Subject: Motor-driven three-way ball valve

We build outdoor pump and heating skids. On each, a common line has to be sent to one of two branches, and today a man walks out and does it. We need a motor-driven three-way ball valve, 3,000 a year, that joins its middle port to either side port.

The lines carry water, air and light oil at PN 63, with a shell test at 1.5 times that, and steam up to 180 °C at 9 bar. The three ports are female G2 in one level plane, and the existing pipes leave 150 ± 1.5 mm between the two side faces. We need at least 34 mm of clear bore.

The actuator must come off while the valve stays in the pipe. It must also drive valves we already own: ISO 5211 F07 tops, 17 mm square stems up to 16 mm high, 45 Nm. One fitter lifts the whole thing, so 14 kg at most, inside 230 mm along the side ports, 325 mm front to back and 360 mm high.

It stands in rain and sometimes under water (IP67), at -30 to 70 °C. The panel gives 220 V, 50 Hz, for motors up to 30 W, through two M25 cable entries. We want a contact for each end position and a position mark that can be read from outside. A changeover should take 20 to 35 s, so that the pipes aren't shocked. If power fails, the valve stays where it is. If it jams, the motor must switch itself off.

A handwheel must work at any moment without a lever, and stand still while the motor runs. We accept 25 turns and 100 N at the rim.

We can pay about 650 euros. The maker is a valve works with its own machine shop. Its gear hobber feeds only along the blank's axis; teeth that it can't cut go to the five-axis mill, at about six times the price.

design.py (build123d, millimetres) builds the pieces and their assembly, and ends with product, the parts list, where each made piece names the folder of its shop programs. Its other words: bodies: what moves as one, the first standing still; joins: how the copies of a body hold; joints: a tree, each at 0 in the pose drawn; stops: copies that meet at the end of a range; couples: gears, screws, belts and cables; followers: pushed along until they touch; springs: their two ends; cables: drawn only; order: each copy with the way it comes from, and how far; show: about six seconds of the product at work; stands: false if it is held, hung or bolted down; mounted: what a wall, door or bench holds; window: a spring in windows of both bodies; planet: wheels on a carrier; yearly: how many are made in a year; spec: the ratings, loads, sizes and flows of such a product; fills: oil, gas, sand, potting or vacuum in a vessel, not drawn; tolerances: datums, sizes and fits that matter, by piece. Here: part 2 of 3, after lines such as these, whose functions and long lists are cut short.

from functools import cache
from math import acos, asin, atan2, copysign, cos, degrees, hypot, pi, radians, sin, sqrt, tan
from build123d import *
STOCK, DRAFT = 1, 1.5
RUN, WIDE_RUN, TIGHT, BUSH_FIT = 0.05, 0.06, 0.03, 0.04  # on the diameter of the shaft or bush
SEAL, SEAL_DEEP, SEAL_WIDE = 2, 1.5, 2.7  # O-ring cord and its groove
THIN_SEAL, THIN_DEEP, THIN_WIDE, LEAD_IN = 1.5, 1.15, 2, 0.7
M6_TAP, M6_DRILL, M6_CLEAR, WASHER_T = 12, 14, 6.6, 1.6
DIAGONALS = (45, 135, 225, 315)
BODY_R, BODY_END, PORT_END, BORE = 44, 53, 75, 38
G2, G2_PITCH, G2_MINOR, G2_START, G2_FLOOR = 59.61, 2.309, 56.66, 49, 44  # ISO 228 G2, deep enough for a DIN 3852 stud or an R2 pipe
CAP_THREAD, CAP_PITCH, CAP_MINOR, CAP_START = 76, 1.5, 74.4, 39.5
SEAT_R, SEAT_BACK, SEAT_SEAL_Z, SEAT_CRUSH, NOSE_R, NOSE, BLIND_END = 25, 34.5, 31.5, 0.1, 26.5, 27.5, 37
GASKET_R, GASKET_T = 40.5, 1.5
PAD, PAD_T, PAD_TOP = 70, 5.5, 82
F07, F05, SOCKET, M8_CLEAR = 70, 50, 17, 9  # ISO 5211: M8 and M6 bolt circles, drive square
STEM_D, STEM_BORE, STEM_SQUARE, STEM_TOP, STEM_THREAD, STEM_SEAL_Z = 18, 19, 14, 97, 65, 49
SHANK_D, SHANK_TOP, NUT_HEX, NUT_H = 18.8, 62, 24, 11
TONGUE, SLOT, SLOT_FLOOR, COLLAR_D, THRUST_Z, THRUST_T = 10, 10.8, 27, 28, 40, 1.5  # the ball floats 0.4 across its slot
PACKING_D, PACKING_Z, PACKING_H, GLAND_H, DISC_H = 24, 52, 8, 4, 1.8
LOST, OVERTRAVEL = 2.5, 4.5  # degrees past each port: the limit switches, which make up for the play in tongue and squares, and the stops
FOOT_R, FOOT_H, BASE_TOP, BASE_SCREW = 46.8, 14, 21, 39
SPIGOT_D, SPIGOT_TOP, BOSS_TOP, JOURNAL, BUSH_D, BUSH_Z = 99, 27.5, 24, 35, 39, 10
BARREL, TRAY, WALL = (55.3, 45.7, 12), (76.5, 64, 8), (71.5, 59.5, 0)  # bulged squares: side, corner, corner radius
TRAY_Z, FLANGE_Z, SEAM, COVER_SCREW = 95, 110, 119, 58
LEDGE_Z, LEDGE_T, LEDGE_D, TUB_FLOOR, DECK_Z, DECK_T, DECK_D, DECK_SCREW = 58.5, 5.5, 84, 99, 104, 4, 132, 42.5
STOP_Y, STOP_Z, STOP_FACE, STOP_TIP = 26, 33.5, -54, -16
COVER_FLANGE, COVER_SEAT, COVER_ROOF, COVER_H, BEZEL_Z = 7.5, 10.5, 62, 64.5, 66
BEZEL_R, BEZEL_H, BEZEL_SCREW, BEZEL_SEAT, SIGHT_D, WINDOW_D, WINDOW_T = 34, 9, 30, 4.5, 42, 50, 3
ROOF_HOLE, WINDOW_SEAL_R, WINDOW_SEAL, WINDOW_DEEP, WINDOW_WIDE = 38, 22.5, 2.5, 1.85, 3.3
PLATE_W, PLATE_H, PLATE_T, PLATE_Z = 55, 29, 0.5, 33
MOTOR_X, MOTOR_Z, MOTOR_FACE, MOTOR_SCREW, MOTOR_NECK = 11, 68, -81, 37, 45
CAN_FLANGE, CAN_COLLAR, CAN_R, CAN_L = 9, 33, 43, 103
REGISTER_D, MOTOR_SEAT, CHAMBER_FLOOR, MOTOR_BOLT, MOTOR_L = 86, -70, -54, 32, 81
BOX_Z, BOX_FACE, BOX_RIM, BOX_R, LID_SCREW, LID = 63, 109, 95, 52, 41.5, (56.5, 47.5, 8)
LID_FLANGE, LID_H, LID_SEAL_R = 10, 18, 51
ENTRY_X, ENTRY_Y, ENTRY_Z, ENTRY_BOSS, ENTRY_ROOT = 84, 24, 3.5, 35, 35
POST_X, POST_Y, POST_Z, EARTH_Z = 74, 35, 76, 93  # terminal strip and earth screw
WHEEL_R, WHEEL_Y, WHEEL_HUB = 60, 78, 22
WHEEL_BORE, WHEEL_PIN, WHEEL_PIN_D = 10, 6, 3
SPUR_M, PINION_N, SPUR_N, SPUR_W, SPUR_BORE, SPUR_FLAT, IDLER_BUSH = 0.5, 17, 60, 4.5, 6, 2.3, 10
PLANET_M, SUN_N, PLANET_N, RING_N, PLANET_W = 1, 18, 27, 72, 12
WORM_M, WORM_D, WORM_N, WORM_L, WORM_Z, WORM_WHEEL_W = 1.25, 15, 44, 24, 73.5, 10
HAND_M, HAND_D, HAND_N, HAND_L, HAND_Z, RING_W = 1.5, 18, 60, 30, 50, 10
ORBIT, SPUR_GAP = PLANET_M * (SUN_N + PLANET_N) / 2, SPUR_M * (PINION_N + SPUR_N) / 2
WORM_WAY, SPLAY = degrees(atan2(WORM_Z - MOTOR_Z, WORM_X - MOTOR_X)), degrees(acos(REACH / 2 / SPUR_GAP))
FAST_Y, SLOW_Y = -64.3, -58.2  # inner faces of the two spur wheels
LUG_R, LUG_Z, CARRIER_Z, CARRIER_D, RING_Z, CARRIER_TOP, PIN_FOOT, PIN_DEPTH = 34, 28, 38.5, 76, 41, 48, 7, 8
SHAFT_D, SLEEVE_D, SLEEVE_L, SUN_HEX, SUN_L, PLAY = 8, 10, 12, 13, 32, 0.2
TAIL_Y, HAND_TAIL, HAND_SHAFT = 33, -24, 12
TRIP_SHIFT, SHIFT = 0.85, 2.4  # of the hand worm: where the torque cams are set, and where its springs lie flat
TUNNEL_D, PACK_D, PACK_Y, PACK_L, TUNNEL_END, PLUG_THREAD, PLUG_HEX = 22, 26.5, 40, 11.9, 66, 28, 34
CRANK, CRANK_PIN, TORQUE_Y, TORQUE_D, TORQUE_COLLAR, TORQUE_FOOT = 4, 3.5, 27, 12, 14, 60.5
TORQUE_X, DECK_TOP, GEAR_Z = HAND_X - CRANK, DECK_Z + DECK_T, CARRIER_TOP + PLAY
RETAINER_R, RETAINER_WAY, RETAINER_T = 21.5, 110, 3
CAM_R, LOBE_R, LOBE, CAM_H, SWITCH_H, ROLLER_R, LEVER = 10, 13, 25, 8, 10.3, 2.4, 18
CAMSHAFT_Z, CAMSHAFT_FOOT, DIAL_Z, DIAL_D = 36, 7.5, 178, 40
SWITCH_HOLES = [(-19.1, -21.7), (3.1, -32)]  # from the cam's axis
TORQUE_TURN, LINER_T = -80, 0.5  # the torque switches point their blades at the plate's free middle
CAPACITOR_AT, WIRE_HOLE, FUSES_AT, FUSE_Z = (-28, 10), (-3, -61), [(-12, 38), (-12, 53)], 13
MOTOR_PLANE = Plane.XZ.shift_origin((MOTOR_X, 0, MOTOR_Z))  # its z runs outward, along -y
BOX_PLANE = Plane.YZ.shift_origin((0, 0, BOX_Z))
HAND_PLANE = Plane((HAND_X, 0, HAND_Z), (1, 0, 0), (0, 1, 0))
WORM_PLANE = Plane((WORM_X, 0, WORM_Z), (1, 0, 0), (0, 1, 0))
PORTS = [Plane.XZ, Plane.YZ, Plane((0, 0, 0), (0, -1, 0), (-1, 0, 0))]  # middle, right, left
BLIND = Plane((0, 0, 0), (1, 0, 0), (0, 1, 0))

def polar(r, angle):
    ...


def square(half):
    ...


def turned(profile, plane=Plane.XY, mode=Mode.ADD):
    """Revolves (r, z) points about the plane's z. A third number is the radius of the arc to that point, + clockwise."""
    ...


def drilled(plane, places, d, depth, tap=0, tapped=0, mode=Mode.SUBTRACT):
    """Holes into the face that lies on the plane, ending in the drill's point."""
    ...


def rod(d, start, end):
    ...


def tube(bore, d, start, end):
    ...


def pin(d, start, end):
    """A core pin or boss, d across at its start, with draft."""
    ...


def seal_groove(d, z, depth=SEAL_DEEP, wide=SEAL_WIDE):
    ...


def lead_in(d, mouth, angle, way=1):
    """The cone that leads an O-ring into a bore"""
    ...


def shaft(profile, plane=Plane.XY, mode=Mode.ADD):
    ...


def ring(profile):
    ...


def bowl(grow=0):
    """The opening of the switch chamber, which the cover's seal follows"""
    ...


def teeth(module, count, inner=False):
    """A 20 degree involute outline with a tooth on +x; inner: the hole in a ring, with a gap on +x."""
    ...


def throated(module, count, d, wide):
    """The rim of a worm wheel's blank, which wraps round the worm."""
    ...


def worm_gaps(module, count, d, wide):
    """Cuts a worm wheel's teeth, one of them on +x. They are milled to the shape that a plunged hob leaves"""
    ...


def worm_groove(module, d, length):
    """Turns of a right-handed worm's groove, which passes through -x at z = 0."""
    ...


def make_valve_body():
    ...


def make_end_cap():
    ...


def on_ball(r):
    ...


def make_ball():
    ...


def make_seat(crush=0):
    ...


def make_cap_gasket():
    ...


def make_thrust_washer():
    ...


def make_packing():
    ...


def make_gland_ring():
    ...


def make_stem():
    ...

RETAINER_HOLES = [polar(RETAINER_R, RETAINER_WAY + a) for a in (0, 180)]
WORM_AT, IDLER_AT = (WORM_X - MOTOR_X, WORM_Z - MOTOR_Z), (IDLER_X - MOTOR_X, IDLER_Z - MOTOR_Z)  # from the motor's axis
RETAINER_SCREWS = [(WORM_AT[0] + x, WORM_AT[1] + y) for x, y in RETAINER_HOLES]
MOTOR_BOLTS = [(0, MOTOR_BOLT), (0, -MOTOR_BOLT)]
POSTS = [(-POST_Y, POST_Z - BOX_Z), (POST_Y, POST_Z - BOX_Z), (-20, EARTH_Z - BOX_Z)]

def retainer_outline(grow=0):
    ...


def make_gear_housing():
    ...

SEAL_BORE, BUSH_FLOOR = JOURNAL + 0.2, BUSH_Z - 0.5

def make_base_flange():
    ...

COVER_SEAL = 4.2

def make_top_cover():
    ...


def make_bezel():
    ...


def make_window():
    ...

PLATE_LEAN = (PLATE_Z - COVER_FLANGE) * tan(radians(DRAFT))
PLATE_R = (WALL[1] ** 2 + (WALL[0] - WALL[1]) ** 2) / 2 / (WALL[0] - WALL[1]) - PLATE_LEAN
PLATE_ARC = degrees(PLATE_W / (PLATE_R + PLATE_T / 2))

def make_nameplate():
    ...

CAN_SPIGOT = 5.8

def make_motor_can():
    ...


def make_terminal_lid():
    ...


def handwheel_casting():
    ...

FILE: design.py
def make_handwheel():
    with BuildPart() as part:
        add(handwheel_casting())
        turned(rod(WHEEL_BORE, 0, WHEEL_HUB), mode=Mode.SUBTRACT)
        turned(rod(WHEEL_PIN_D, -13, 13), Plane.YZ.shift_origin((0, 0, WHEEL_PIN)), Mode.SUBTRACT)
    return part.part


# ---- Gear train

PLANETS = [polar(ORBIT, a) for a in (0, 120, 240)]
CARRIER_FOOT = [((JOURNAL - RUN) / 2 - 1, 0.5), ((JOURNAL - RUN) / 2, 1.5), ((JOURNAL - RUN) / 2, BOSS_TOP + 2), (21, BOSS_TOP + 2)]
CARRIER_HEAD = [(CARRIER_D / 2 - 0.6, CARRIER_TOP), ((CARRIER_D - WIDE_RUN) / 2, CARRIER_TOP - 0.5), ((CARRIER_D - WIDE_RUN) / 2, RING_Z), (42, RING_Z)]
CARRIER_SEAL_Z, SOCKET_DEPTH = 5.5, 18


def carrier_middle():
    """Hub, flange and the lug that meets the stop screws."""
    with BuildPart() as part:
        turned([(0, BOSS_TOP + 2), (21, BOSS_TOP + 2), (21, CARRIER_Z), (42, CARRIER_Z), (42, RING_Z), (0, RING_Z)])
        with BuildSketch(Plane.XY.offset(LUG_Z)):
            Circle(LUG_R)
            for way in (180 - OVERTRAVEL, 270 + OVERTRAVEL):
                with PolarLocations(-STOP_TIP, 1, way):
                    Rectangle(LUG_R, 2 * LUG_R, align=(Align.MIN, Align.CENTER), mode=Mode.SUBTRACT)
        extrude(amount=CARRIER_Z - LUG_Z)
    return part.part


def make_output_carrier():
    cut = Mode.SUBTRACT
    with BuildPart() as part:
        add(carrier_middle())
        turned([(0, 0.5), *CARRIER_FOOT[:-1], (0, BOSS_TOP + 2)])
        turned([(0, CARRIER_TOP), *CARRIER_HEAD[:-1], (0, RING_Z)])
        turned(seal_groove(SEAL_BORE, CARRIER_SEAL_Z), mode=cut)
        turned(rod(SOCKET + 0.5, 0, SOCKET_DEPTH + 4), mode=cut)
        with BuildSketch():
            Rectangle(SOCKET, SOCKET)
        extrude(amount=SOCKET_DEPTH, mode=cut)
        with Locations(Plane.XY.offset(CARRIER_TOP)):
            with Locations(*PLANETS):
                Hole(PIN_FOOT / 2, PIN_DEPTH)
            Hole(CAMSHAFT_FOOT / 2, CARRIER_TOP - CAMSHAFT_Z + 2)
    return part.part


def make_planet():
    with BuildPart() as part:
        extrude(teeth(PLANET_M, PLANET_N), PLANET_W)
        turned(rod(SLEEVE_D, 0, PLANET_W), mode=Mode.SUBTRACT)
    return part.part


PIN_HEAD = PLANET_W + 0.5 + 2 * PLAY
PLANET_PIN = [(PIN_FOOT / 2 - 0.3, 1 - PIN_DEPTH), ((PIN_FOOT + TIGHT) / 2, 1.8 - PIN_DEPTH), ((PIN_FOOT + TIGHT) / 2, 0), (SHAFT_D / 2, 0),
              (SHAFT_D / 2, PIN_HEAD), (6.5, PIN_HEAD), (6.5, PIN_HEAD + 2)]


def make_planet_pin():
    with BuildPart() as part:
        shaft(PLANET_PIN)
    return part.part


def make_sun():
    with BuildPart() as part:
        extrude(teeth(PLANET_M, SUN_N), PLANET_W + 1)
        with BuildSketch(Plane.XY.offset(PLANET_W + 1)):
            RegularPolygon((SUN_HEX - RUN) / 2, 6, major_radius=False)
        extrude(amount=SUN_L - PLANET_W - 1)
        turned(rod(SLEEVE_D, 0, SUN_L), mode=Mode.SUBTRACT)
    return part.part


# The ring wheel runs in the housing's ledge and carries the carrier's head: this is the output's second bearing. Heights from the hand worm
RING_R, RING_SPIGOT, RING_STEP, RING_TOP = 44.2, (LEDGE_D - WIDE_RUN) / 2, LEDGE_Z - PLAY - HAND_Z, LEDGE_Z + LEDGE_T - 0.5 - HAND_Z
RING_FOOT = [(RING_R, RING_Z - HAND_Z), (RING_R, -RING_W / 2)]
RING_RIM = throated(HAND_M, HAND_N, HAND_D, RING_W)
RING_HEAD = [(RING_R, RING_W / 2), (RING_R, RING_STEP), (RING_SPIGOT, RING_STEP), (RING_SPIGOT, RING_TOP - 0.8), (RING_SPIGOT - 0.5, RING_TOP)]


def make_ring_wheel():
    with BuildPart() as part:
        shaft([*RING_FOOT, *RING_RIM, *RING_HEAD])
        turned(rod(CARRIER_D, RING_Z - HAND_Z, GEAR_Z - HAND_Z), mode=Mode.SUBTRACT)
        extrude(teeth(PLANET_M, RING_N, inner=True), 15, both=True, mode=Mode.SUBTRACT)
        worm_gaps(HAND_M, HAND_N, HAND_D, RING_W)
    return part.part


WORM_HUB_D, WORM_HUB_Z = 26, GEAR_Z + PLANET_W + 1 - WORM_Z
WORM_WHEEL_TOP, WORM_RIM = GEAR_Z + SUN_L - WORM_Z, throated(WORM_M, WORM_N, WORM_D, WORM_WHEEL_W)


def make_worm_wheel():
    with BuildPart() as part:
        shaft(WORM_RIM)
        turned(rod(WORM_HUB_D, WORM_HUB_Z, WORM_WHEEL_TOP))
        with BuildSketch():
            RegularPolygon(SUN_HEX / 2, 6, major_radius=False)
        extrude(amount=20, both=True, mode=Mode.SUBTRACT)
        worm_gaps(WORM_M, WORM_N, WORM_D, WORM_WHEEL_W)
    return part.part


def worm_blank(module, d, length):
    """The threaded length, with a run-out at each end."""
    neck, tip, end = d / 2 - 1.25 * module - 0.15, d / 2 + module, length / 2
    return [(neck, -end - 7.5), (neck, -end), (tip, -end), (tip, end), (neck, end), (neck, end + 7.5)]


WORM_CLIP, WORM_END, WORM_SEAT, WORM_THREAD = SLOW_Y - SPUR_W, SLOW_Y - SPUR_W - 2.3, (SPUR_BORE - TIGHT) / 2, CHAMBER_FLOOR + 1
WORM_BLANK = worm_blank(WORM_M, WORM_D, WORM_L)
MOTOR_WORM = [(WORM_SEAT - 0.3, WORM_END), (WORM_SEAT, WORM_END + 0.3), (WORM_SEAT, SLOW_Y), (SHAFT_D / 2 - 0.5, SLOW_Y), (SHAFT_D / 2, SLOW_Y + 0.5),
              (SHAFT_D / 2, WORM_THREAD), (4.003, WORM_THREAD + 0.6), (4.003, CHAMBER_FLOOR + 7), (WORM_BLANK[0][0], CHAMBER_FLOOR + 7), *WORM_BLANK[1:],
              (SHAFT_D / 2, WORM_BLANK[-1][1]), (SHAFT_D / 2, TAIL_Y + SLEEVE_L - 1), (SHAFT_D / 2 - 0.5, TAIL_Y + SLEEVE_L - 0.5)]
MOTOR_WORM_CLIP = tube(5, 7, WORM_CLIP - 0.8, WORM_CLIP)


def drive_flat(start, end, play=0):
    """What is milled off a shaft for the flat that turns a spur wheel."""
    with BuildPart() as part:
        with Locations((SPUR_FLAT - play + 1, 0, (start + end) / 2)):
            Box(2, SPUR_BORE, abs(end - start))
    return part.part


def make_motor_worm():
    with BuildPart() as part:
        shaft(MOTOR_WORM)
        add(drive_flat(SLOW_Y, WORM_END, TIGHT), mode=Mode.SUBTRACT)
        turned(MOTOR_WORM_CLIP, mode=Mode.SUBTRACT)
        for turn in worm_groove(WORM_M, WORM_D, WORM_L):
            add(turn, mode=Mode.SUBTRACT, clean=False)
    return part.part


# A shoulder and a nut run on the spring pack's bronze washers; the nut is set so that the worm has no end play
HAND_R, HAND_TIP, HAND_NECK = (HAND_SHAFT - RUN) / 2, HAND_TAIL - SLEEVE_L + SHIFT - 0.3, HAND_TAIL + SHIFT + 0.1
HAND_NUT, HAND_NUT_H, HAND_SEAL = PACK_Y + PACK_L, 6, TUNNEL_END + 2
SPINDLE_R, HAND_END = (WHEEL_BORE - 0.08) / 2, WHEEL_Y + WHEEL_HUB - 1  # with room for its nickel
HAND_BLANK = worm_blank(HAND_M, HAND_D, HAND_L)
HAND_WORM = [(HAND_R - 0.5, HAND_TIP), (HAND_R, HAND_TIP + 0.5), (HAND_R, HAND_NECK), (HAND_BLANK[0][0], HAND_NECK), *HAND_BLANK[1:],
             (10, HAND_BLANK[-1][1]), (10, PACK_Y), (HAND_SHAFT / 2, PACK_Y), (HAND_SHAFT / 2, HAND_NUT + HAND_NUT_H),
             (SPINDLE_R, HAND_NUT + HAND_NUT_H + 1), (SPINDLE_R, HAND_END - 0.5), (SPINDLE_R - 0.5, HAND_END)]
HAND_GROOVES = [tube(12, 21, TORQUE_Y - CRANK_PIN / 2 - RUN, TORQUE_Y + CRANK_PIN / 2 + RUN), seal_groove(WHEEL_BORE, HAND_SEAL, 1.2, THIN_WIDE)]


def make_hand_worm():
    with BuildPart() as part:
        shaft(HAND_WORM)
        for groove in HAND_GROOVES:
            turned(groove, mode=Mode.SUBTRACT)
        turned(rod(WHEEL_PIN_D, -7, 7), Plane.YZ.shift_origin((0, 0, WHEEL_Y + WHEEL_PIN)), Mode.SUBTRACT)
        for turn in worm_groove(HAND_M, HAND_D, HAND_L):
            add(turn, mode=Mode.SUBTRACT, clean=False)
    return part.part


PLUG = [(PACK_D / 2 - 0.55, PACK_Y + PACK_L), ((PACK_D - RUN) / 2, PACK_Y + PACK_L + 0.5), ((PACK_D - RUN) / 2, TUNNEL_END - 8.8),
        (PLUG_THREAD / 2, TUNNEL_END - 8), (PLUG_THREAD / 2, TUNNEL_END - 3), (12.9, TUNNEL_END - 3), (12.9, TUNNEL_END)]
PLUG_H, PLUG_FLOOR = 7, HAND_NUT + HAND_NUT_H + SHIFT + 0.7
PLUG_RECESS = [(10.75, PACK_Y + PACK_L), (10.75, PLUG_FLOOR), *lead_in(WHEEL_BORE, PLUG_FLOOR, 20)]


def make_worm_plug():
    with BuildPart() as part:
        shaft(PLUG)
        with BuildSketch(Plane.XY.offset(TUNNEL_END)):
            RegularPolygon(PLUG_HEX / 2, 6, major_radius=False)
        extrude(amount=PLUG_H)
        shaft([*PLUG_RECESS, (WHEEL_BORE / 2, TUNNEL_END + PLUG_H)], mode=Mode.SUBTRACT)
    return part.part


def make_spur_wheel():
    with BuildPart() as part:
        extrude(teeth(SPUR_M, SPUR_N), SPUR_W)
        turned(rod(SPUR_BORE, 0, SPUR_W), mode=Mode.SUBTRACT)
        add(drive_flat(0, SPUR_W))
    return part.part


IDLER_W, IDLER_L = CHAMBER_FLOOR - 0.4 - FAST_Y, CHAMBER_FLOOR - MOTOR_SEAT - 0.8
IDLER_JOURNAL = [(SPUR_BORE / 2 - 0.5, -IDLER_BUSH), (SPUR_BORE / 2, 0.5 - IDLER_BUSH), (SPUR_BORE / 2, 0)]
IDLER_SEAT = [(SPUR_BORE / 2 - 0.3, IDLER_L), ((SPUR_BORE + TIGHT) / 2, IDLER_L - 0.6), ((SPUR_BORE + TIGHT) / 2, IDLER_W)]


def make_idler_pinion():
    with BuildPart() as part:
        extrude(teeth(SPUR_M, PINION_N), IDLER_W)
        shaft(IDLER_JOURNAL)
        shaft(IDLER_SEAT)
        add(drive_flat(IDLER_W, IDLER_L), mode=Mode.SUBTRACT)
    return part.part


def make_bearing_retainer():
    with BuildPart() as part:
        with BuildSketch():
            add(retainer_outline())
            Circle(9, mode=Mode.SUBTRACT)
            with Locations(*RETAINER_HOLES):
                Circle(2.25, mode=Mode.SUBTRACT)
        extrude(amount=RETAINER_T)
    return part.part


# ---- Switch gear

TORQUE_TOP, CRANK_Z = DECK_TOP + LINER_T + 2 * SWITCH_H + 1, HAND_Z + 6.5
TORQUE_SHAFT = [(5.8, CRANK_Z), (5.8, TORQUE_FOOT), ((TORQUE_D - RUN) / 2, TORQUE_FOOT + 0.7), ((TORQUE_D - RUN) / 2, DECK_Z - 3),
                (TORQUE_COLLAR / 2, DECK_Z - 3), (TORQUE_COLLAR / 2, DECK_Z - 0.3), (SHAFT_D / 2, DECK_Z - 0.3),
                (SHAFT_D / 2, TORQUE_TOP - 0.5), (SHAFT_D / 2 - 0.5, TORQUE_TOP)]


def make_torque_shaft():
    with BuildPart() as part:
        shaft(TORQUE_SHAFT)
        with BuildSketch(Plane.XY.offset(CRANK_Z)):
            Circle(TORQUE_D)
            with Locations((CRANK, 0)):
                Circle(CRANK_PIN / 2, mode=Mode.SUBTRACT)
        extrude(amount=TORQUE_FOOT - CRANK_Z, mode=Mode.SUBTRACT)
    return part.part


CLIP_Z = GEAR_Z + SUN_L + WASHER_T + PLAY
CAMSHAFT = [(CAMSHAFT_FOOT / 2 - 0.5, CAMSHAFT_Z), ((CAMSHAFT_FOOT + TIGHT) / 2, CAMSHAFT_Z + 1), ((CAMSHAFT_FOOT + TIGHT) / 2, CARRIER_TOP),
            (SHAFT_D / 2, CARRIER_TOP), (SHAFT_D / 2, DIAL_Z - 0.5), (SHAFT_D / 2 - 0.5, DIAL_Z)]


def make_camshaft():
    with BuildPart() as part:
        shaft(CAMSHAFT)
        turned(tube(7, 9, CLIP_Z, CLIP_Z + 1), mode=Mode.SUBTRACT)
        drilled(Plane.XY.offset(DIAL_Z), [(0, 0)], 3.3, 12, 4, 10)
    return part.part


RAMP = LOBE + degrees(acos(CAM_R / LOBE_R))  # where the ramps leave the base circle


def cam_casting():
    with BuildPart() as part:
        with BuildSketch() as outline:
            with BuildLine():
                ThreePointArc(polar(CAM_R, RAMP), (-CAM_R, 0), polar(CAM_R, -RAMP))
                Line(polar(CAM_R, -RAMP), polar(LOBE_R, -LOBE))
                ThreePointArc(polar(LOBE_R, -LOBE), (LOBE_R, 0), polar(LOBE_R, LOBE))
                Line(polar(LOBE_R, LOBE), polar(CAM_R, RAMP))
            make_face()
        extrude(amount=CAM_H, taper=1)
        turned(pin(SHAFT_D - 0.4, CAM_H, 0), mode=Mode.SUBTRACT)
        with BuildSketch(Plane.XY.offset(CAM_H)) as pocket:
            offset(outline.sketch, -1.8)
            Circle(5.9, mode=Mode.SUBTRACT)
            Rectangle(CAM_R, 8, align=(Align.MAX, Align.CENTER), mode=Mode.SUBTRACT)
            fillet(pocket.vertices().filter_by_position(Axis.X, -CAM_R, 0), 0.7)
        extrude(amount=2.5 - CAM_H, taper=2, mode=Mode.SUBTRACT)
    return part.part


def make_cam():
    with BuildPart() as part:
        add(cam_casting())
        turned(rod(SHAFT_D + RUN, 0, CAM_H), mode=Mode.SUBTRACT)
        turned(rod(3, -CAM_R, 0), Plane.YZ.shift_origin((0, 0, CAM_H / 2)), Mode.SUBTRACT)
    return part.part


def deck_outline(grow=0):
    with BuildSketch() as sketch:
        Circle((DECK_D - 0.2) / 2 + grow)
        with Locations((0, -70.5 - 8 * grow)):
            Rectangle(DECK_D, 40, mode=Mode.SUBTRACT)
    return sketch.sketch


TORQUE_STACK = Pos(TORQUE_X, TORQUE_Y) * Rot(Z=TORQUE_TURN)
SWITCH_TAPS = [*SWITCH_HOLES, *[tuple((TORQUE_STACK * Pos(*hole)).position)[:2] for hole in SWITCH_HOLES]]
DECK_TAPS = SWITCH_TAPS + FUSES_AT
LINER, LINER_CORNER, LINER_HOLE = [(-24, -37), (38, -37), (38, 47), (10, 47), (10, -9), (-24, -9)], 3, 3.2


def make_switch_plate():
    cut = Mode.SUBTRACT
    with BuildPart() as part:
        with BuildSketch():
            add(deck_outline())
            with Locations((68, -14)):  # way for the wires
                RectangleRounded(20, 30, 4, mode=cut)
            for d, places in ((SLEEVE_D, [(0, 0)]), (SHAFT_D + 0.5, [(TORQUE_X, TORQUE_Y)]), (4.5, square(DECK_SCREW)), (3, DECK_TAPS), (4, [CAPACITOR_AT])):
                with Locations(*places):
                    Circle(d / 2, mode=cut)
        extrude(amount=DECK_T)
    return part.part


def make_switch_liner():
    """It keeps the switches' blades from the earthed plate."""
    with BuildPart() as part:
        with BuildSketch() as sheet:
            Polygon(*LINER, align=None)
            fillet(sheet.vertices(), LINER_CORNER)
            with Locations(*SWITCH_TAPS):
                Circle(LINER_HOLE / 2, mode=Mode.SUBTRACT)
        extrude(amount=LINER_T)
    return part.part


DIAL_TICKS = [(polar(8 if a % 90 == 0 else 15, a), polar(18.5, a)) for a in (270, 292.5, 315, 337.5, 360)]


def make_dial():
    with BuildPart() as part:
        turned(tube(4.5, DIAL_D, 0, 1))
        with BuildSketch(Plane.XY.offset(1)):
            for a, b in DIAL_TICKS:
                SlotCenterPoint(((a[0] + b[0]) / 2, (a[1] + b[1]) / 2), b, 0.3)
        extrude(amount=-0.3, mode=Mode.SUBTRACT)
    return part.part


# ---- Bought parts

def socket(across, top, depth):
    with BuildSketch(Plane.XY.offset(top)) as sketch:
        RegularPolygon(across / 2, 6, major_radius=False)
    extrude(sketch.sketch, -depth, mode=Mode.SUBTRACT)


@cache
def cap_screw(d, length):
    head, key = {3: (5.5, 2.5), 4: (7, 3), 6: (10, 5)}[d]
    with BuildPart() as part:
        shaft([(0.4 * d, -length), (d / 2, 0.1 * d - length), (d / 2, 0), (head / 2, 0), (head / 2, 0.9 * d), (head / 2 - 0.1 * d, d)])
        socket(key, d, 0.55 * d)
    return part.part


def button_screw():
    with BuildPart() as part:
        shaft([(2, -10), (2, 0), (3.8, 0), (3.8, 0.3), (1.6, 2.2, -4)])
        socket(2.5, 2.2, 1.3)
    return part.part


def set_screw(d, length):
    with BuildPart() as part:
        shaft([(0.4 * d, -length), (d / 2, 0.1 * d - length), (d / 2, -0.1 * d), (0.4 * d, 0)])
        socket(d / 2, 0, 0.7 * d)
    return part.part


def hexagon(across, start, end):
    with BuildPart() as part:
        with BuildSketch(Plane.XY.offset(start)):
            RegularPolygon(across / 2, 6, major_radius=False)
        extrude(amount=end - start)
        edge = 0.06 * across
        turned([(0, start), (across / 2, start), (across * 0.6, start + edge), (across * 0.6, end - edge), (across / 2, end), (0, end)], mode=Mode.INTERSECT)
    return part.part


def hexagon_bolt():
    with BuildPart() as part:
        shaft([(2.4, -20), (3, -19.4), (3, 0)])
        add(hexagon(10, 0, 4))
    return part.part


def nut(d, across, height):
    with BuildPart() as part:
        add(hexagon(across, 0, height))
        turned(rod(d, 0, height), mode=Mode.SUBTRACT)
    return part.part


def e_clip(groove, outside, thick):
    with BuildPart() as part:
        with BuildSketch():
            Circle(outside / 2)
            Circle(groove / 2, mode=Mode.SUBTRACT)
            Rectangle(outside, 0.85 * groove, align=(Align.MIN, Align.CENTER), mode=Mode.SUBTRACT)
        extrude(amount=thick)
    return part.part


def o_ring(bore, cord=SEAL):
    return Solid.make_torus((bore + cord) / 2, cord / 2)


def cover_seal():
    path = bowl(COVER_SEAL - (SEAL_WIDE - SEAL) / 2).face().outer_wire()
    with BuildPart() as part:
        with BuildSketch(Plane(path @ 0, z_dir=path % 0)):
            Circle(SEAL / 2)
        sweep(path=path)
    return part.part


def flanged_bush(bore, d, flange, length, thick):
    """Wrapped from strip: the fold of its flange rounds the mouth."""
    return ring([(bore / 2, 0), (d / 2, 0), (d / 2, length - thick), (flange / 2, length - thick), (flange / 2, length), (bore / 2 + thick, length),
                 (bore / 2, length - thick, -thick)])


def square_sleeve():
    with BuildPart() as part:
        with BuildSketch():
            RectangleRounded(SOCKET - RUN, SOCKET - RUN, 1.5)
            Rectangle(STEM_SQUARE, STEM_SQUARE, mode=Mode.SUBTRACT)
        extrude(amount=SOCKET_DEPTH - 1)
    return part.part


def cable_gland():
    with BuildPart() as part:
        crests = [point for z in (4, 5.5, 7, 8.5, 10) for point in ((12.6, z), (13.5, z + 0.75))]
        turned([(9, -8), (12.5, -8), (12.5, 0), *crests, (14.5, 11.5), (14.5, 20), (10.5, 24, -4), (8, 24), (8, 20), (9, 20)])
        add([hexagon(27, 0, 3.8), hexagon(29, 11, 16.5)])
        turned(rod(18, -8, 20), mode=Mode.SUBTRACT)
    return part.part


def motor():
    with BuildPart() as part:
        shaft([((REGISTER_D - RUN) / 2, 0), ((REGISTER_D - RUN) / 2, 5), (36.5, 5), (36.5, MOTOR_L), (16, MOTOR_L), (14, MOTOR_L + 8)])
        turned(rod(12.2, 0, 20), mode=Mode.SUBTRACT)
        drilled(Plane.XY.offset(MOTOR_L), MOTOR_BOLTS, 4.5, MOTOR_L)
    return part.part


def rotor():
    with BuildPart() as part:
        extrude(teeth(SPUR_M, PINION_N), MOTOR_SEAT - FAST_Y)
        turned(rod(12.1, 0, 20))
    return part.part


BLADES = [(12, -32), (12, -27), (12, -22)]  # common, normally open, normally closed
PIVOT = (-LEVER, -CAM_R - ROLLER_R)


def micro_switch():
    with BuildPart() as part:
        with BuildSketch():
            with Locations((-8, -26.85)):
                RectangleRounded(27.8, 15.9, 2)
            with Locations((PIVOT[0], PIVOT[1] - 3)):
                SlotCenterToCenter(6, 5, rotation=90)
            with Locations(*SWITCH_HOLES):
                Circle(1.6, mode=Mode.SUBTRACT)
            with Locations(PIVOT):
                Circle(0.8, mode=Mode.SUBTRACT)
        extrude(amount=SWITCH_H)
        with Locations((PIVOT[0], PIVOT[1] + 0.5, SWITCH_H / 2)):
            Box(6, 6, 5, mode=Mode.SUBTRACT)
        with Locations(*[(x - 3, y, SWITCH_H / 2) for x, y in BLADES]):
            Box(8, 0.5, 4.8)
    return part.part


def roller_lever():
    with BuildPart() as part:
        with BuildSketch(Plane.XY.offset(SWITCH_H / 2)):
            Circle(1.5)
            with Locations((LEVER / 2, 0)):
                Rectangle(LEVER, 0.6)
            with Locations((LEVER, 0)):
                Circle(ROLLER_R)
        extrude(amount=2.4, both=True)
        turned(rod(1.5, 0.5, SWITCH_H - 0.5))
    return part.part


def capacitor():
    with BuildPart() as part:
        with BuildSketch():
            with Locations((-14, 0)):
                RectangleRounded(18, 38, 2)
        extrude(amount=28)
        with BuildSketch():
            SlotCenterPoint((-5, 0), (0, 0), 9)
            Circle(2.25, mode=Mode.SUBTRACT)
        extrude(amount=6)
        with Locations((-14, -12, 31), (-14, 12, 31)):
            Box(4.8, 0.5, 6)
    return part.part


def fuse_holder():
    with BuildPart() as part:
        with BuildSketch():
            RectangleRounded(32, 10, 1)
            Circle(1.6, mode=Mode.SUBTRACT)
        extrude(amount=8)
        turned(rod(6.2, 3, 8), mode=Mode.SUBTRACT)  # the screw lies in a well, 5 from the fuse's caps
        with BuildSketch(Plane.YZ.offset(5.5)):  # clip
            Rectangle(5, FUSE_Z - 1, align=(Align.CENTER, Align.MIN))
            with Locations((0, FUSE_Z)):
                Circle(2.9)
                Circle(2.5, mode=Mode.SUBTRACT)
            with Locations((0, 8)):
                Rectangle(4.2, FUSE_Z, align=(Align.CENTER, Align.MIN), mode=Mode.SUBTRACT)
        extrude(amount=4)
        with Locations((14, 0, 10.5)):  # solder tab
            Box(0.5, 4, 6)
        mirror(about=Plane.YZ)
    return part.part


def grommet():
    return ring([(3, -1.5), (6.5, -1.5), (6.5, 0), (4.75, 0), (4.75, 4), (6.5, 4), (6.5, 5.5), (3, 5.5)])


WAYS = [8.25 * (k - 3) for k in range(7)]  # neutral, live to the left port, live to the right port, signal common, two signals, earth


def terminal_strip():
    with BuildPart() as part:
        with BuildSketch():
            RectangleRounded(2 * POST_Y + 9, 20, 2)
            with GridLocations(2 * POST_Y, 0, 2, 1):
                Circle(2.25, mode=Mode.SUBTRACT)
        extrude(amount=3)
        with Locations((0, 0, 8)):
            Box(60, 20, 12)
        with Locations(*[(x, 0, 12) for x in WAYS]):
            Box(7, 20, 8, mode=Mode.SUBTRACT)
        with Locations(*[(x, y, 9) for x in WAYS for y in (-5, 5)]):
            Cylinder(3, 2)
    return part.part


# ---- Places
VALVE = Pos(Z=BODY_R)
ACTUATOR = Pos(Z=BODY_R + PAD_TOP)
COVER = ACTUATOR * Pos(Z=SEAM)
CAN = ACTUATOR * MOTOR_PLANE.offset(-MOTOR_FACE).location
BOX = ACTUATOR * BOX_PLANE.location
HAND = ACTUATOR * HAND_PLANE.location
WORM = ACTUATOR * WORM_PLANE.location
SPURS = ACTUATOR * MOTOR_PLANE.location
IDLER = SPURS * Pos(*IDLER_AT)
DECK = ACTUATOR * Pos(Z=DECK_TOP)
FLIP = Rot(X=180)
CAPS = [VALVE * port.location * Rot(Z=turn) for port, turn in zip(PORTS, (15, -15, 30))]
SEATS = [*CAPS, VALVE * BLIND.location]
STOPS = [ACTUATOR * Pos(0, y, STOP_Z) * Rot(Y=-90) for y in (STOP_Y, -STOP_Y)]
FLANGE_SCREWS = [*[CAN * Pos(x, y, CAN_FLANGE) for x, y in square(MOTOR_SCREW)],
                 *[BOX * Pos(x, y, BOX_FACE + LID_FLANGE) for x, y in square(LID_SCREW)],
                 *[ACTUATOR * Pos(x, y, FOOT_H) * FLIP for x, y in square(BASE_SCREW)]]
# Switches 1 and 2 end the travel at 0 and 90, 3 and 4 signal it; 5 trips on torque on the way to 0, and 6 on the way to 90
SWITCHES = [DECK * stack * Pos(Z=LINER_T + k * SWITCH_H) for stack, count in ((Pos(), 4), (TORQUE_STACK, 2)) for k in range(count)]
ROLLER_AT = CAM_R + ROLLER_R
SNAP = RAMP - degrees(acos(ROLLER_AT / (ROLLER_AT + 1.6)))  # a switch changes over with the lobe this far from its roller, then lifted 1.6 of 3
TORQUE_SET = degrees(asin(TRIP_SHIFT / CRANK))  # with the crank's play, the worm has then shifted 1 and holds 60 Nm
LOBES = [-LOST - SNAP, 90 + LOST + SNAP, 1 - SNAP, 89 + SNAP, SNAP + TORQUE_SET, -SNAP - TORQUE_SET]
CAMS = [place * Pos(Z=(SWITCH_H - CAM_H) / 2) * Rot(Z=lobe - 90) for place, lobe in zip(SWITCHES, LOBES)]
LIFT, SLOPES = degrees((LOBE_R - CAM_R) / LEVER), [radians(copysign(max(RAMP - abs(lobe), 0), -lobe)) for lobe in LOBES]
LIFTS = [degrees(asin(sin(slope) + ROLLER_AT * (1 - cos(slope)) / LEVER) - slope) for slope in SLOPES]
LEVERS = [place * Pos(*PIVOT) * Rot(Z=-lift) for place, lift in zip(SWITCHES, LIFTS)]
SWITCH_SCREWS = [SWITCHES[k] * Pos(x, y, SWITCH_H) for k in (3, 5) for x, y in SWITCH_HOLES]
FUSES = [DECK * Pos(x, y) for x, y in FUSES_AT]
MOUNTS = [ACTUATOR * Pos(*polar(F05 / 2, a), -PAD_T) * FLIP for a in DIAGONALS]
ROOF_LEAN = degrees(asin((WIRE_HOLE[0] - MOTOR_X) / (MOTOR_NECK - 2)))
GROMMET = ACTUATOR * Pos(MOTOR_X, WIRE_HOLE[1], MOTOR_Z) * Rot(Y=ROOF_LEAN) * Pos(Z=MOTOR_NECK - 4)


def meshing(way, wheel):
    """The angle of a pinion whose wheel lies this way from it, turned by this angle."""
    return way - (wheel - way - 180 / SPUR_N) * SPUR_N / PINION_N


IDLER_TURN = meshing(WORM_WAY + SPLAY, 0)


if __name__ == "__main__":
    end_cap, seat, gasket, planet, planet_pin, spur_wheel, cam = (
        make_end_cap(), make_seat(), make_cap_gasket(), make_planet(), make_planet_pin(), make_spur_wheel(), make_cam())
    disc_spring = ring([(9.1, DISC_H - 1.5), (15, 0), (15, 1.5), (9.1, DISC_H)])
    sleeve = ring(tube(SHAFT_D + 0.07, SLEEVE_D + BUSH_FIT, 0, SLEEVE_L))
    spring_washer, small_washer = ring(tube(6.1, 9.9, 0, WASHER_T)), ring(tube(3.1, 5.6, 0, 1))
    switch, lever, gland, button, bolt = micro_switch(), roller_lever(), cable_gland(), button_screw(), hexagon_bolt()
    race = ring([(6.3, 0.3), (9.5, 0.3), (9.5, 0), (11, 0), (11, 7), (9.5, 7), (9.5, 6.7), (6.3, 6.7)])
    stop_screw, cam_screw, lock_nut = set_screw(8, 50), set_screw(3, 6), nut(8, 13, 6.8)
    stack = PACKING_Z + PACKING_H + GLAND_H
    assembly = Compound(children=[
        VALVE * make_valve_body(),  # Valve body-1
        *[place * end_cap for place in CAPS],  # End cap

        *[place * Pos(Z=BODY_END - GASKET_T) * gasket for place in CAPS],  # Cap gasket
        *[place * seat for place in SEATS],  # Seat
        *[place * Pos(Z=SEAT_SEAL_Z) * o_ring(47.5, THIN_SEAL) for place in CAPS],  # Seat seal
        VALVE * make_ball(),  # Ball-1
        VALVE * make_stem(),  # Stem-1
        VALVE * Pos(Z=STEM_SEAL_Z) * o_ring(16),  # Stem seal-1
        VALVE * Pos(Z=THRUST_Z - THRUST_T) * make_thrust_washer(),  # Thrust washer-1
        VALVE * Pos(Z=PACKING_Z) * make_packing(),  # Packing-1
        VALVE * Pos(Z=PACKING_Z + PACKING_H) * make_gland_ring(),  # Gland ring-1
        VALVE * Pos(Z=stack + DISC_H) * FLIP * disc_spring,  # Disc spring-1
        VALVE * Pos(Z=stack + DISC_H) * disc_spring,  # Disc spring-2
        VALVE * Pos(Z=stack + 2 * DISC_H) * nut(STEM_D, NUT_HEX, NUT_H),  # Stem nut-1
        ACTUATOR * square_sleeve(),  # Square sleeve-1
        *[place * Pos(Z=WASHER_T) * bolt for place in MOUNTS],  # Mounting screw
        ACTUATOR * make_gear_housing(),  # Gear housing-1
        ACTUATOR * make_base_flange(),  # Base flange-1
        ACTUATOR * Pos(Z=BASE_TOP + 3.2) * o_ring(96),  # Base seal-1
        ACTUATOR * Pos(Z=BUSH_Z) * flanged_bush(JOURNAL + 0.03, BUSH_D + 0.07, 47, 16, 2),  # Output bush-1
        ACTUATOR * make_output_carrier(),  # Output carrier-1
        ACTUATOR * Pos(Z=CARRIER_SEAL_Z) * o_ring(32),  # Output seal-1
        *[ACTUATOR * Pos(x, y, CARRIER_TOP) * planet_pin for x, y in PLANETS],  # Planet pin
        *[ACTUATOR * Pos(x, y, GEAR_Z) * planet for x, y in PLANETS],  # Planet
        *[ACTUATOR * Pos(x, y, GEAR_Z + PLANET_W + 0.1) * ring(tube(8.1, 14, 0, 0.5)) for x, y in PLANETS],  # Planet washer
        ACTUATOR * Pos(Z=GEAR_Z) * make_sun(),  # Sun-1
        *[ACTUATOR * Pos(x, y, GEAR_Z) * sleeve for x, y in PLANETS],  # Bush
        *[ACTUATOR * Pos(Z=GEAR_Z + z) * sleeve for z in (0, SUN_L - SLEEVE_L)],  # Bush
        WORM * Pos(Z=TAIL_Y) * sleeve,  # Bush-6
        ACTUATOR * Pos(Z=HAND_Z) * make_ring_wheel(),  # Ring wheel-1
        ACTUATOR * Pos(Z=WORM_Z) * make_worm_wheel(),  # Worm wheel-1
        ACTUATOR * make_camshaft(),  # Camshaft-1
        ACTUATOR * Pos(Z=GEAR_Z + SUN_L) * ring(tube(8.4, 16, 0, WASHER_T)),  # Sun washer-1
        ACTUATOR * Pos(Z=CLIP_Z) * e_clip(7, 14, 0.9),  # Clip-1
        WORM * make_motor_worm(),  # Motor worm-1
        WORM * Pos(Z=CHAMBER_FLOOR) * ring(tube(8, 12.5, 0, 7)),  # Bearing inner-1
        WORM * Pos(Z=CHAMBER_FLOOR) * race,  # Bearing outer-1
        WORM * Pos(Z=CHAMBER_FLOOR - 4) * nut(SHAFT_D, 13, 4),  # Bearing nut-1
        WORM * Pos(Z=WORM_CLIP - 0.75) * e_clip(5, 11, 0.7),  # Wheel clip-1
        SPURS * Pos(*WORM_AT, -CHAMBER_FLOOR) * make_bearing_retainer(),  # Bearing retainer-1
        *[SPURS * Pos(x, y, RETAINER_T - CHAMBER_FLOOR) * button for x, y in RETAINER_SCREWS],  # Button screw
        SPURS * Pos(*WORM_AT, -SLOW_Y) * spur_wheel,  # Spur wheel-1
        IDLER * Pos(Z=-CHAMBER_FLOOR - IDLER_BUSH) * ring(tube(SPUR_BORE + 0.04, SPUR_BORE + 2 + BUSH_FIT, 0, IDLER_BUSH)),  # Idler bush-1
        IDLER * Pos(Z=0.4 - CHAMBER_FLOOR) * Rot(Z=IDLER_TURN) * make_idler_pinion(),  # Idler pinion-1
        IDLER * Pos(Z=-FAST_Y) * Rot(Z=IDLER_TURN) * spur_wheel,  # Spur wheel-2
        SPURS * Pos(Z=-MOTOR_SEAT) * motor(),  # Motor-1
        SPURS * Pos(Z=-MOTOR_SEAT) * Rot(Z=meshing(WORM_WAY - SPLAY, IDLER_TURN)) * rotor(),  # Motor shaft-1
        *[SPURS * Pos(x, y, MOTOR_L - MOTOR_SEAT) * cap_screw(4, 90) for x, y in MOTOR_BOLTS],  # Motor bolt
        CAN * make_motor_can(),  # Motor can-1
        CAN * Pos(Z=-CAN_SPIGOT / 2) * o_ring(83),  # Can seal-1
        HAND * make_hand_worm(),  # Hand worm-1
        HAND * Pos(Z=HAND_TAIL - SLEEVE_L) * ring(tube(HAND_SHAFT + 0.03, HAND_SHAFT + 2 + BUSH_FIT, 0, SLEEVE_L)),  # Tail bush-1
        HAND * Pos(Z=PACK_Y) * ring(tube(12.2, 26, 0, PACK_L)),  # Torque spring-1
        HAND * Pos(Z=HAND_NUT) * nut(HAND_SHAFT, 18, HAND_NUT_H),  # Spring nut-1
        HAND * Pos(Z=HAND_SEAL) * o_ring(7.5, THIN_SEAL),  # Shaft seal-1
        HAND * make_worm_plug(),  # Worm plug-1
        HAND * Pos(Z=TUNNEL_END - THIN_DEEP / 2) * o_ring(28.5, THIN_SEAL),  # Plug seal-1
        HAND * Pos(Z=WHEEL_Y) * make_handwheel(),  # Handwheel-1
        HAND * Pos(Z=WHEEL_Y + WHEEL_PIN) * Rot(Y=90) * ring(tube(1.8, WHEEL_PIN_D + 0.02, -10, 10)),  # Wheel pin-1
        *[place * Pos(Z=50 - STOP_TIP) * stop_screw for place in STOPS],  # Stop screw
        *[place * Pos(Z=1 - STOP_FACE) * lock_nut for place in STOPS],  # Lock nut
        *[place * Pos(Z=-STOP_FACE) * ring(tube(8, 14, 0, 1)) for place in STOPS],  # Stop seal
        ACTUATOR * Pos(TORQUE_X, TORQUE_Y) * make_torque_shaft(),  # Torque shaft-1
        ACTUATOR * Pos(Z=DECK_Z) * make_switch_plate(),  # Switch plate-1
        DECK * Pos(Z=-6.5) * flanged_bush(SHAFT_D + 0.07, SLEEVE_D + BUSH_FIT, 15, 7.5, 1),  # Top bush-1
        *[DECK * Pos(x, y) * cap_screw(4, 12) for x, y in square(DECK_SCREW)],  # Plate screw
        DECK * make_switch_liner(),  # Switch liner-1
        *[place * cam for place in CAMS],  # Cam
        *[place * Pos(-SHAFT_D / 2 - 6, 0, CAM_H / 2) * Rot(Y=-90) * cam_screw for place in CAMS],  # Cam screw
        *[place * switch for place in SWITCHES],  # Micro switch
        *[place * lever for place in LEVERS],  # Roller lever
        *[place * small_washer for place in SWITCH_SCREWS],  # Switch washer
        *[place * Pos(Z=1) * cap_screw(3, 50) for place in SWITCH_SCREWS[:2]],  # Long switch screw
        *[place * Pos(Z=1) * cap_screw(3, 30) for place in SWITCH_SCREWS[2:]],  # Switch screw
        DECK * Pos(*CAPACITOR_AT) * capacitor(),  # Capacitor-1
        DECK * Pos(*CAPACITOR_AT, 6) * button,  # Button screw-3
        *[place * fuse_holder() for place in FUSES],  # Fuse holder
        *[place * Pos(Z=3) * cap_screw(3, 6) for place in FUSES],  # Holder screw
        *[place * Pos(Z=FUSE_Z) * Rot(Y=90) * ring(rod(5, -10, 10)) for place in FUSES],  # Fuse
        GROMMET * grommet(),  # Grommet-1
        ACTUATOR * Pos(Z=DIAL_Z) * make_dial(),  # Dial-1
        ACTUATOR * Pos(Z=DIAL_Z + 1) * button,  # Button screw-4
        BOX * Pos(0, POST_Z - BOX_Z, POST_X) * terminal_strip(),  # Terminal strip-1
        *[BOX * Pos(x, y, POST_X + 3) * button for x, y in POSTS[:2]],  # Button screw
        BOX * Pos(*POSTS[2], POST_X) * ring(tube(4.3, 8, 0, 0.7)),  # Earth washer-1
        BOX * Pos(*POSTS[2], POST_X) * ring(tube(4.3, 9, 0.7, 1.5)),  # Earth lug-1
        BOX * Pos(*POSTS[2], POST_X + 1.5) * button,  # Earth screw-1
        *[ACTUATOR * Pos(ENTRY_X, y, ENTRY_Z) * FLIP * gland for y in (-ENTRY_Y, ENTRY_Y)],  # Cable gland
        BOX * Pos(Z=BOX_FACE) * make_terminal_lid(),  # Terminal lid-1
        BOX * Pos(Z=BOX_FACE + SEAL_DEEP / 2) * o_ring(2 * LID_SEAL_R - SEAL_WIDE),  # Lid seal-1
        COVER * make_top_cover(),  # Top cover-1
        COVER * Pos(Z=SEAL_DEEP / 2) * cover_seal(),  # Cover seal-1
        COVER * Pos(Z=BEZEL_Z - WINDOW_DEEP / 2) * o_ring(42, WINDOW_SEAL),  # Window seal-1
        COVER * Pos(Z=BEZEL_Z) * make_window(),  # Window-1
        COVER * Pos(Z=BEZEL_Z) * make_bezel(),  # Bezel-1
        *[COVER * Pos(*polar(BEZEL_SCREW, a), BEZEL_Z + BEZEL_SEAT) * cap_screw(3, 10) for a in DIAGONALS],  # Bezel screw
        COVER * Pos(WALL[0] - PLATE_LEAN + 0.02, 0, PLATE_Z) * Rot(Y=-DRAFT) * Pos(X=-PLATE_R) * Rot(Z=-PLATE_ARC / 2) * make_nameplate(),  # Nameplate-1
        *[place * spring_washer for place in FLANGE_SCREWS + MOUNTS],  # Spring washer
        *[place * Pos(Z=WASHER_T) * cap_screw(6, 20) for place in FLANGE_SCREWS],  # Housing screw
        *[COVER * Pos(x, y, COVER_SEAT) * cap_screw(6, 20) for x, y in square(COVER_SCREW)],  # Housing screw
    ])


# ---- The product
UP, DOWN, FRONT, BACK, LEFT, RIGHT = [0, 0, 1], [0, 0, -1], [0, -1, 0], [0, 1, 0], [-1, 0, 0], [1, 0, 0]
SUN_SHARE, SPUR_RATIO = SUN_N / (SUN_N + RING_N), -PINION_N / SPUR_N
MOTOR_STROKE, HAND_STROKE = 90 / SUN_SHARE * WORM_N / SPUR_RATIO ** 2, 90 / (1 - SUN_SHARE) * HAND_N
PLANET_RATIO = SUN_N / PLANET_N * (1 - SUN_SHARE)
OVERLOAD, TRIP = 360 * SHIFT / (pi * HAND_M), degrees(asin(SHIFT / CRANK))
TRAVEL = [-OVERTRAVEL, 90 + OVERTRAVEL]
BLUE, STAINLESS = "#1644c0 paint", "stainless steel"
ON_SHOULDER, ON_FLOOR, SEAT_FRONT = GASKET_R + 1.5, SEAT_R - 3, on_ball(SEAT_R - 1)[1]


def at(place, x=0, y=0, z=0):
    return [round(v, 3) for v in (place * Pos(x, y, z)).position]


def copies(name, first, last):
    return [f"{name}-{k}" for k in range(first, last + 1)]


def made(name, material, finish=None, **more):
    return {name: {"folder": name.lower().replace(" ", "_"), "material": material, "finish": finish or material, **more}}


def thread(male, d, pitch, start, end, x=0, y=0):
    return {"male": male, "d": d, "pitch": pitch, "from": [x, y, start], "to": [x, y, end]}


def thread_on(plane, d, pitch, start, end):
    return {"male": False, "d": d, "pitch": pitch, "from": at(plane.location, z=start), "to": at(plane.location, z=end)}


def hinge(name, moves, place, axis, on="frame", **more):
    return {"name": name, "type": "hinge", "on": on, "moves": moves, "at": at(place), "axis": axis, **more}


def put(names, way, travel, **more):
    return {"put": names.split(", ") if isinstance(names, str) else names, "from": way, "travel": travel, **more}


def group(name, first, *steps):
    return {"group": name, "steps": [{"put": first.split(", ")}, *steps]}


def wire(colour, *points):
    ways = [(Vector(b) - Vector(a)).normalized() for a, b in zip((points[0], *points), (*points[1:], points[-1]))]
    return {"d": 1.6, "finish": f"{colour} plastic", "through": [["frame", p, [round(v, 2) for v in way]] for p, way in zip(points, ways)]}


def blade(switch, k, out=0):
    return at(SWITCHES[switch - 1], BLADES[k][0] + out, BLADES[k][1], SWITCH_H / 2)


def from_strip(colour, way, *points):
    """A wire from the terminal strip, up through the notch of the switch plate."""
    y = WAYS[way]
    return wire(colour, at(ACTUATOR, POST_X + 10, y, POST_Z + 5), at(ACTUATOR, POST_X + 10, 0.7 * y, POST_Z + 18),
                at(ACTUATOR, 66, 2 * way - 12, TUB_FLOOR + 2), at(ACTUATOR, 62, 2 * way - 22, DECK_TOP + 2), *points)


def to_motor(k):
    x, y = polar(1.2, 120 * k)
    return (at(ACTUATOR, 2 * k - 10, -46, SEAM + 3), at(GROMMET, x, y, 9), at(GROMMET, x, y, -3),
            at(ACTUATOR, WIRE_HOLE[0] + 2 * k, MOTOR_SEAT, MOTOR_Z + 30))


def fused(colour, k, switch):
    """From a live terminal through its fuse to a torque switch."""
    over = 34 + 4 * k
    return [from_strip(colour, k + 1, at(DECK, 58, -12, over), at(DECK, 30, 28, over), at(FUSES[k], 14, 0, 24), at(FUSES[k], 14, 0, 12.5)),
            wire(colour, at(FUSES[k], -14, 0, 12.5), at(FUSES[k], -14, 0, 26), at(DECK, -4, 26, over - 4), at(DECK, 18, 14, over - 4),
                 at(DECK, 24 + 2 * k, -8 - 3 * k, 24), blade(switch, 0, 12), blade(switch, 0))]


TABS = [at(DECK, CAPACITOR_AT[0] - 14, CAPACITOR_AT[1] + y, 33) for y in (-12, 12)]
CABLES = [
    from_strip("blue", 0, at(DECK, 40, -40, 8), *to_motor(2)),
    *fused("brown", 0, 6),  # toward 90
    *fused("black", 1, 5),  # toward 0
    from_strip("white", 3, at(DECK, 45, -30, 20), blade(3, 0, 8), blade(3, 0)),
    from_strip("yellow", 4, at(DECK, 45, -24, 22), blade(3, 1, 8), blade(3, 1)),
    from_strip("orange", 5, at(DECK, 45, -20, 30), blade(4, 1, 8), blade(4, 1)),
    wire("white", blade(3, 0), at(DECK, 18, -35, 31), blade(4, 0)),
    wire("green", at(ACTUATOR, POST_X + 10, WAYS[6], POST_Z + 5), at(ACTUATOR, POST_X + 11, WAYS[6], POST_Z + 14),
         at(ACTUATOR, POST_X + 14, 0, EARTH_Z + 4), at(BOX, POSTS[2][0] + 4.3, POSTS[2][1], POST_X + 1)),
    *[wire(colour, blade(k + 4, 2), blade(k + 4, 2, 12), at(DECK, 36, -20, 10 * k - 3), blade(k, 0, 12), blade(k, 0)) for colour, k in (("brown", 2), ("black", 1))],
    *[wire(colour, blade(k, 2), blade(k, 2, 8), at(DECK, 20, y, 50), at(DECK, -25, y, 50), tab)
      for colour, k, y, tab in (("brown", 2, -12, TABS[0]), ("black", 1, 12, TABS[1]))],
    *[wire(colour, tab, at(DECK, -44 - 3 * k, -18, 38), at(DECK, -28 - 3 * k, -40, 22), *to_motor(k))
      for k, (colour, tab) in enumerate(zip(("brown", "black"), TABS))],
]

product = {
    "name": "Electric three-way ball valve",
    "yearly": 3000,
    "pieces": {
        **made("Valve body", "stainless steel 316", "matt stainless steel", threads=[thread_on(p, CAP_THREAD, CAP_PITCH, BODY_END, CAP_START) for p in PORTS]),
        **made("End cap", "stainless steel 316", "matt stainless steel", inside="polished stainless steel",
               threads=[thread(True, CAP_THREAD, CAP_PITCH, CAP_START, BODY_END - 4.5), thread(False, G2, G2_PITCH, PORT_END, G2_START)]),
        **made("Ball", "stainless steel 316", "polished stainless steel"),
        # The stem is cut from strain-hardened bar, which yields at 550 MPa
        **made("Stem", "stainless steel 316", threads=[thread(True, STEM_D, 1.5, STEM_TOP, STEM_THREAD)]),
        **made("Gland ring", "stainless steel 304"),
        **made("Seat", "PTFE", "black plastic", set=True),  # the carbon-filled grade
        **made("Cap gasket", "PTFE", "white plastic", set=True),
        **made("Thrust washer", "PTFE", "white plastic"),  # the glass-filled grade
        **made("Packing", "PTFE", "white plastic"),
        # Joint faces, fits and threads are masked from the paint, so that the earthed housing earths base, cover, can and lid
        **made("Gear housing", "aluminium A356", BLUE, threads=[
            thread_on(HAND_PLANE, PLUG_THREAD, 1.5, TUNNEL_END, TUNNEL_END - 10),
            *[thread_on(Plane.YZ.shift_origin((0, y, STOP_Z)), 8, 1.25, STOP_FACE, -42) for y in (-STOP_Y, STOP_Y)]]),
        **made("Base flange", "aluminium A356", BLUE),
        **made("Top cover", "aluminium A356", BLUE),
        **made("Motor can", "aluminium A356", BLUE),
        **made("Terminal lid", "aluminium A356", BLUE),
        **made("Handwheel", "aluminium A380", "black paint"),
        **made("Bezel", "zinc", "chrome"),
        **made("Window", "PC", "clear"),
        **made("Nameplate", "aluminium 5052-H32", "#202022 paint"),
        **made("Output carrier", "alloy steel 42CrMo4", "blackened steel"),  # quenched and tempered at the foundry
        **made("Planet", "alloy steel 42CrMo4", "steel"),
        **made("Planet pin", "alloy steel 42CrMo4", "steel"),
        **made("Sun", "alloy steel 42CrMo4", "steel"),
        **made("Ring wheel", "bronze CuAl10", "bronze"),
        **made("Worm wheel", "bronze CuAl10", "bronze"),
        **made("Motor worm", "alloy steel 42CrMo4", "steel", threads=[thread(True, SHAFT_D, 1, SLOW_Y, WORM_THREAD)]),
        **made("Hand worm", "alloy steel 42CrMo4", "nickel", threads=[thread(True, HAND_SHAFT, 1, HAND_NUT + HAND_NUT_H + 0.5, HAND_NUT - 1.5)]),
        **made("Worm plug", "brass C360", "nickel", threads=[thread(True, PLUG_THREAD, 1.5, TUNNEL_END - 8.8, TUNNEL_END - 3)]),
        **made("Spur wheel", "alloy steel 42CrMo4", "steel"),
        **made("Idler pinion", "alloy steel 42CrMo4", "steel"),
        **made("Bearing retainer", "structural steel S355", "zinc steel"),
        **made("Torque shaft", "stainless steel 303"),
        **made("Camshaft", "alloy steel 42CrMo4", "blackened steel"),
        **made("Cam", "zinc"),
        **made("Switch liner", "PC V0", "clear"),
        **made("Switch plate", "mild steel S235", "zinc steel"),
        **made("Dial", "aluminium 5052-H32", "aluminium"),
        **{name: {"bought": size, "finish": STAINLESS, "material": "stainless steel 304"} for name, size in {
            "Housing screw": "ISO4762 M6x20", "Mounting screw": "ISO4017 M6x20", "Bezel screw": "ISO4762 M3x10",
            "Plate screw": "ISO4762 M4x12, thread lock", "Motor bolt": "ISO4762 M4x90, thread lock", "Button screw": "ISO7380 M4x10, thread lock",
            "Switch screw": "ISO4762 M3x30", "Long switch screw": "ISO4762 M3x50", "Holder screw": "ISO4762 M3x6, thread lock",
            "Earth screw": "ISO7380 M4x10", "Cam screw": "ISO4026 M3x6, thread lock", "Stop screw": "ISO4026 M8x50, thread sealant",
            "Lock nut": "ISO4032 M8", "Sun washer": "ISO7089 M8", "Planet washer": "shim ring DIN 988 8 x 14 x 0.5",
            "Bearing nut": "ISO4035 M8x1, thread lock", "Spring nut": "ISO4035 M12x1, thread lock",
            "Stop seal": "bonded seal for an 8 thread, 14 x 1, steel with NBR lip", "Square sleeve": "ISO 5211 square reducing sleeve 17/14"}.items()},
        **{name: {"bought": size, "finish": STAINLESS, "material": "stainless spring steel 301"} for name, size in {
            "Spring washer": "spring lock washer DIN 7980 6", "Switch washer": "spring lock washer DIN 7980 3",
            "Earth washer": "serrated lock washer DIN 6798 A 4.3", "Wheel pin": "spring pin ISO 8752 3 x 20",
            "Disc spring": "gland disc spring 30 x 18.2 x 1.5, 2.15 free, 2 kN fitted"}.items()},
        "Clip": {"bought": "DIN6799 7", "material": "spring steel"},
        "Wheel clip": {"bought": "DIN6799 5", "material": "spring steel"},
        # The rings of lid and cover are stretched 2% over their grooves' inner walls, and stay there when these come off
        **{name: {"bought": size, "finish": "black rubber", "material": "rubber NBR"} for name, size in {
            "Base seal": "ORING 96x2", "Output seal": "ORING 32x2", "Can seal": "ORING 83x2", "Lid seal": "ORING 97x2", "Window seal": "ORING 42x2.5",
            "Shaft seal": "ORING 7.5x1.5", "Plug seal": "ORING 28.5x1.5",
            "Cover seal": "NBR sealing ring of 2 mm round cord, 462 long", "Grommet": "rubber grommet, 6 bore, for a 9.5 hole in a wall of 4"}.items()},
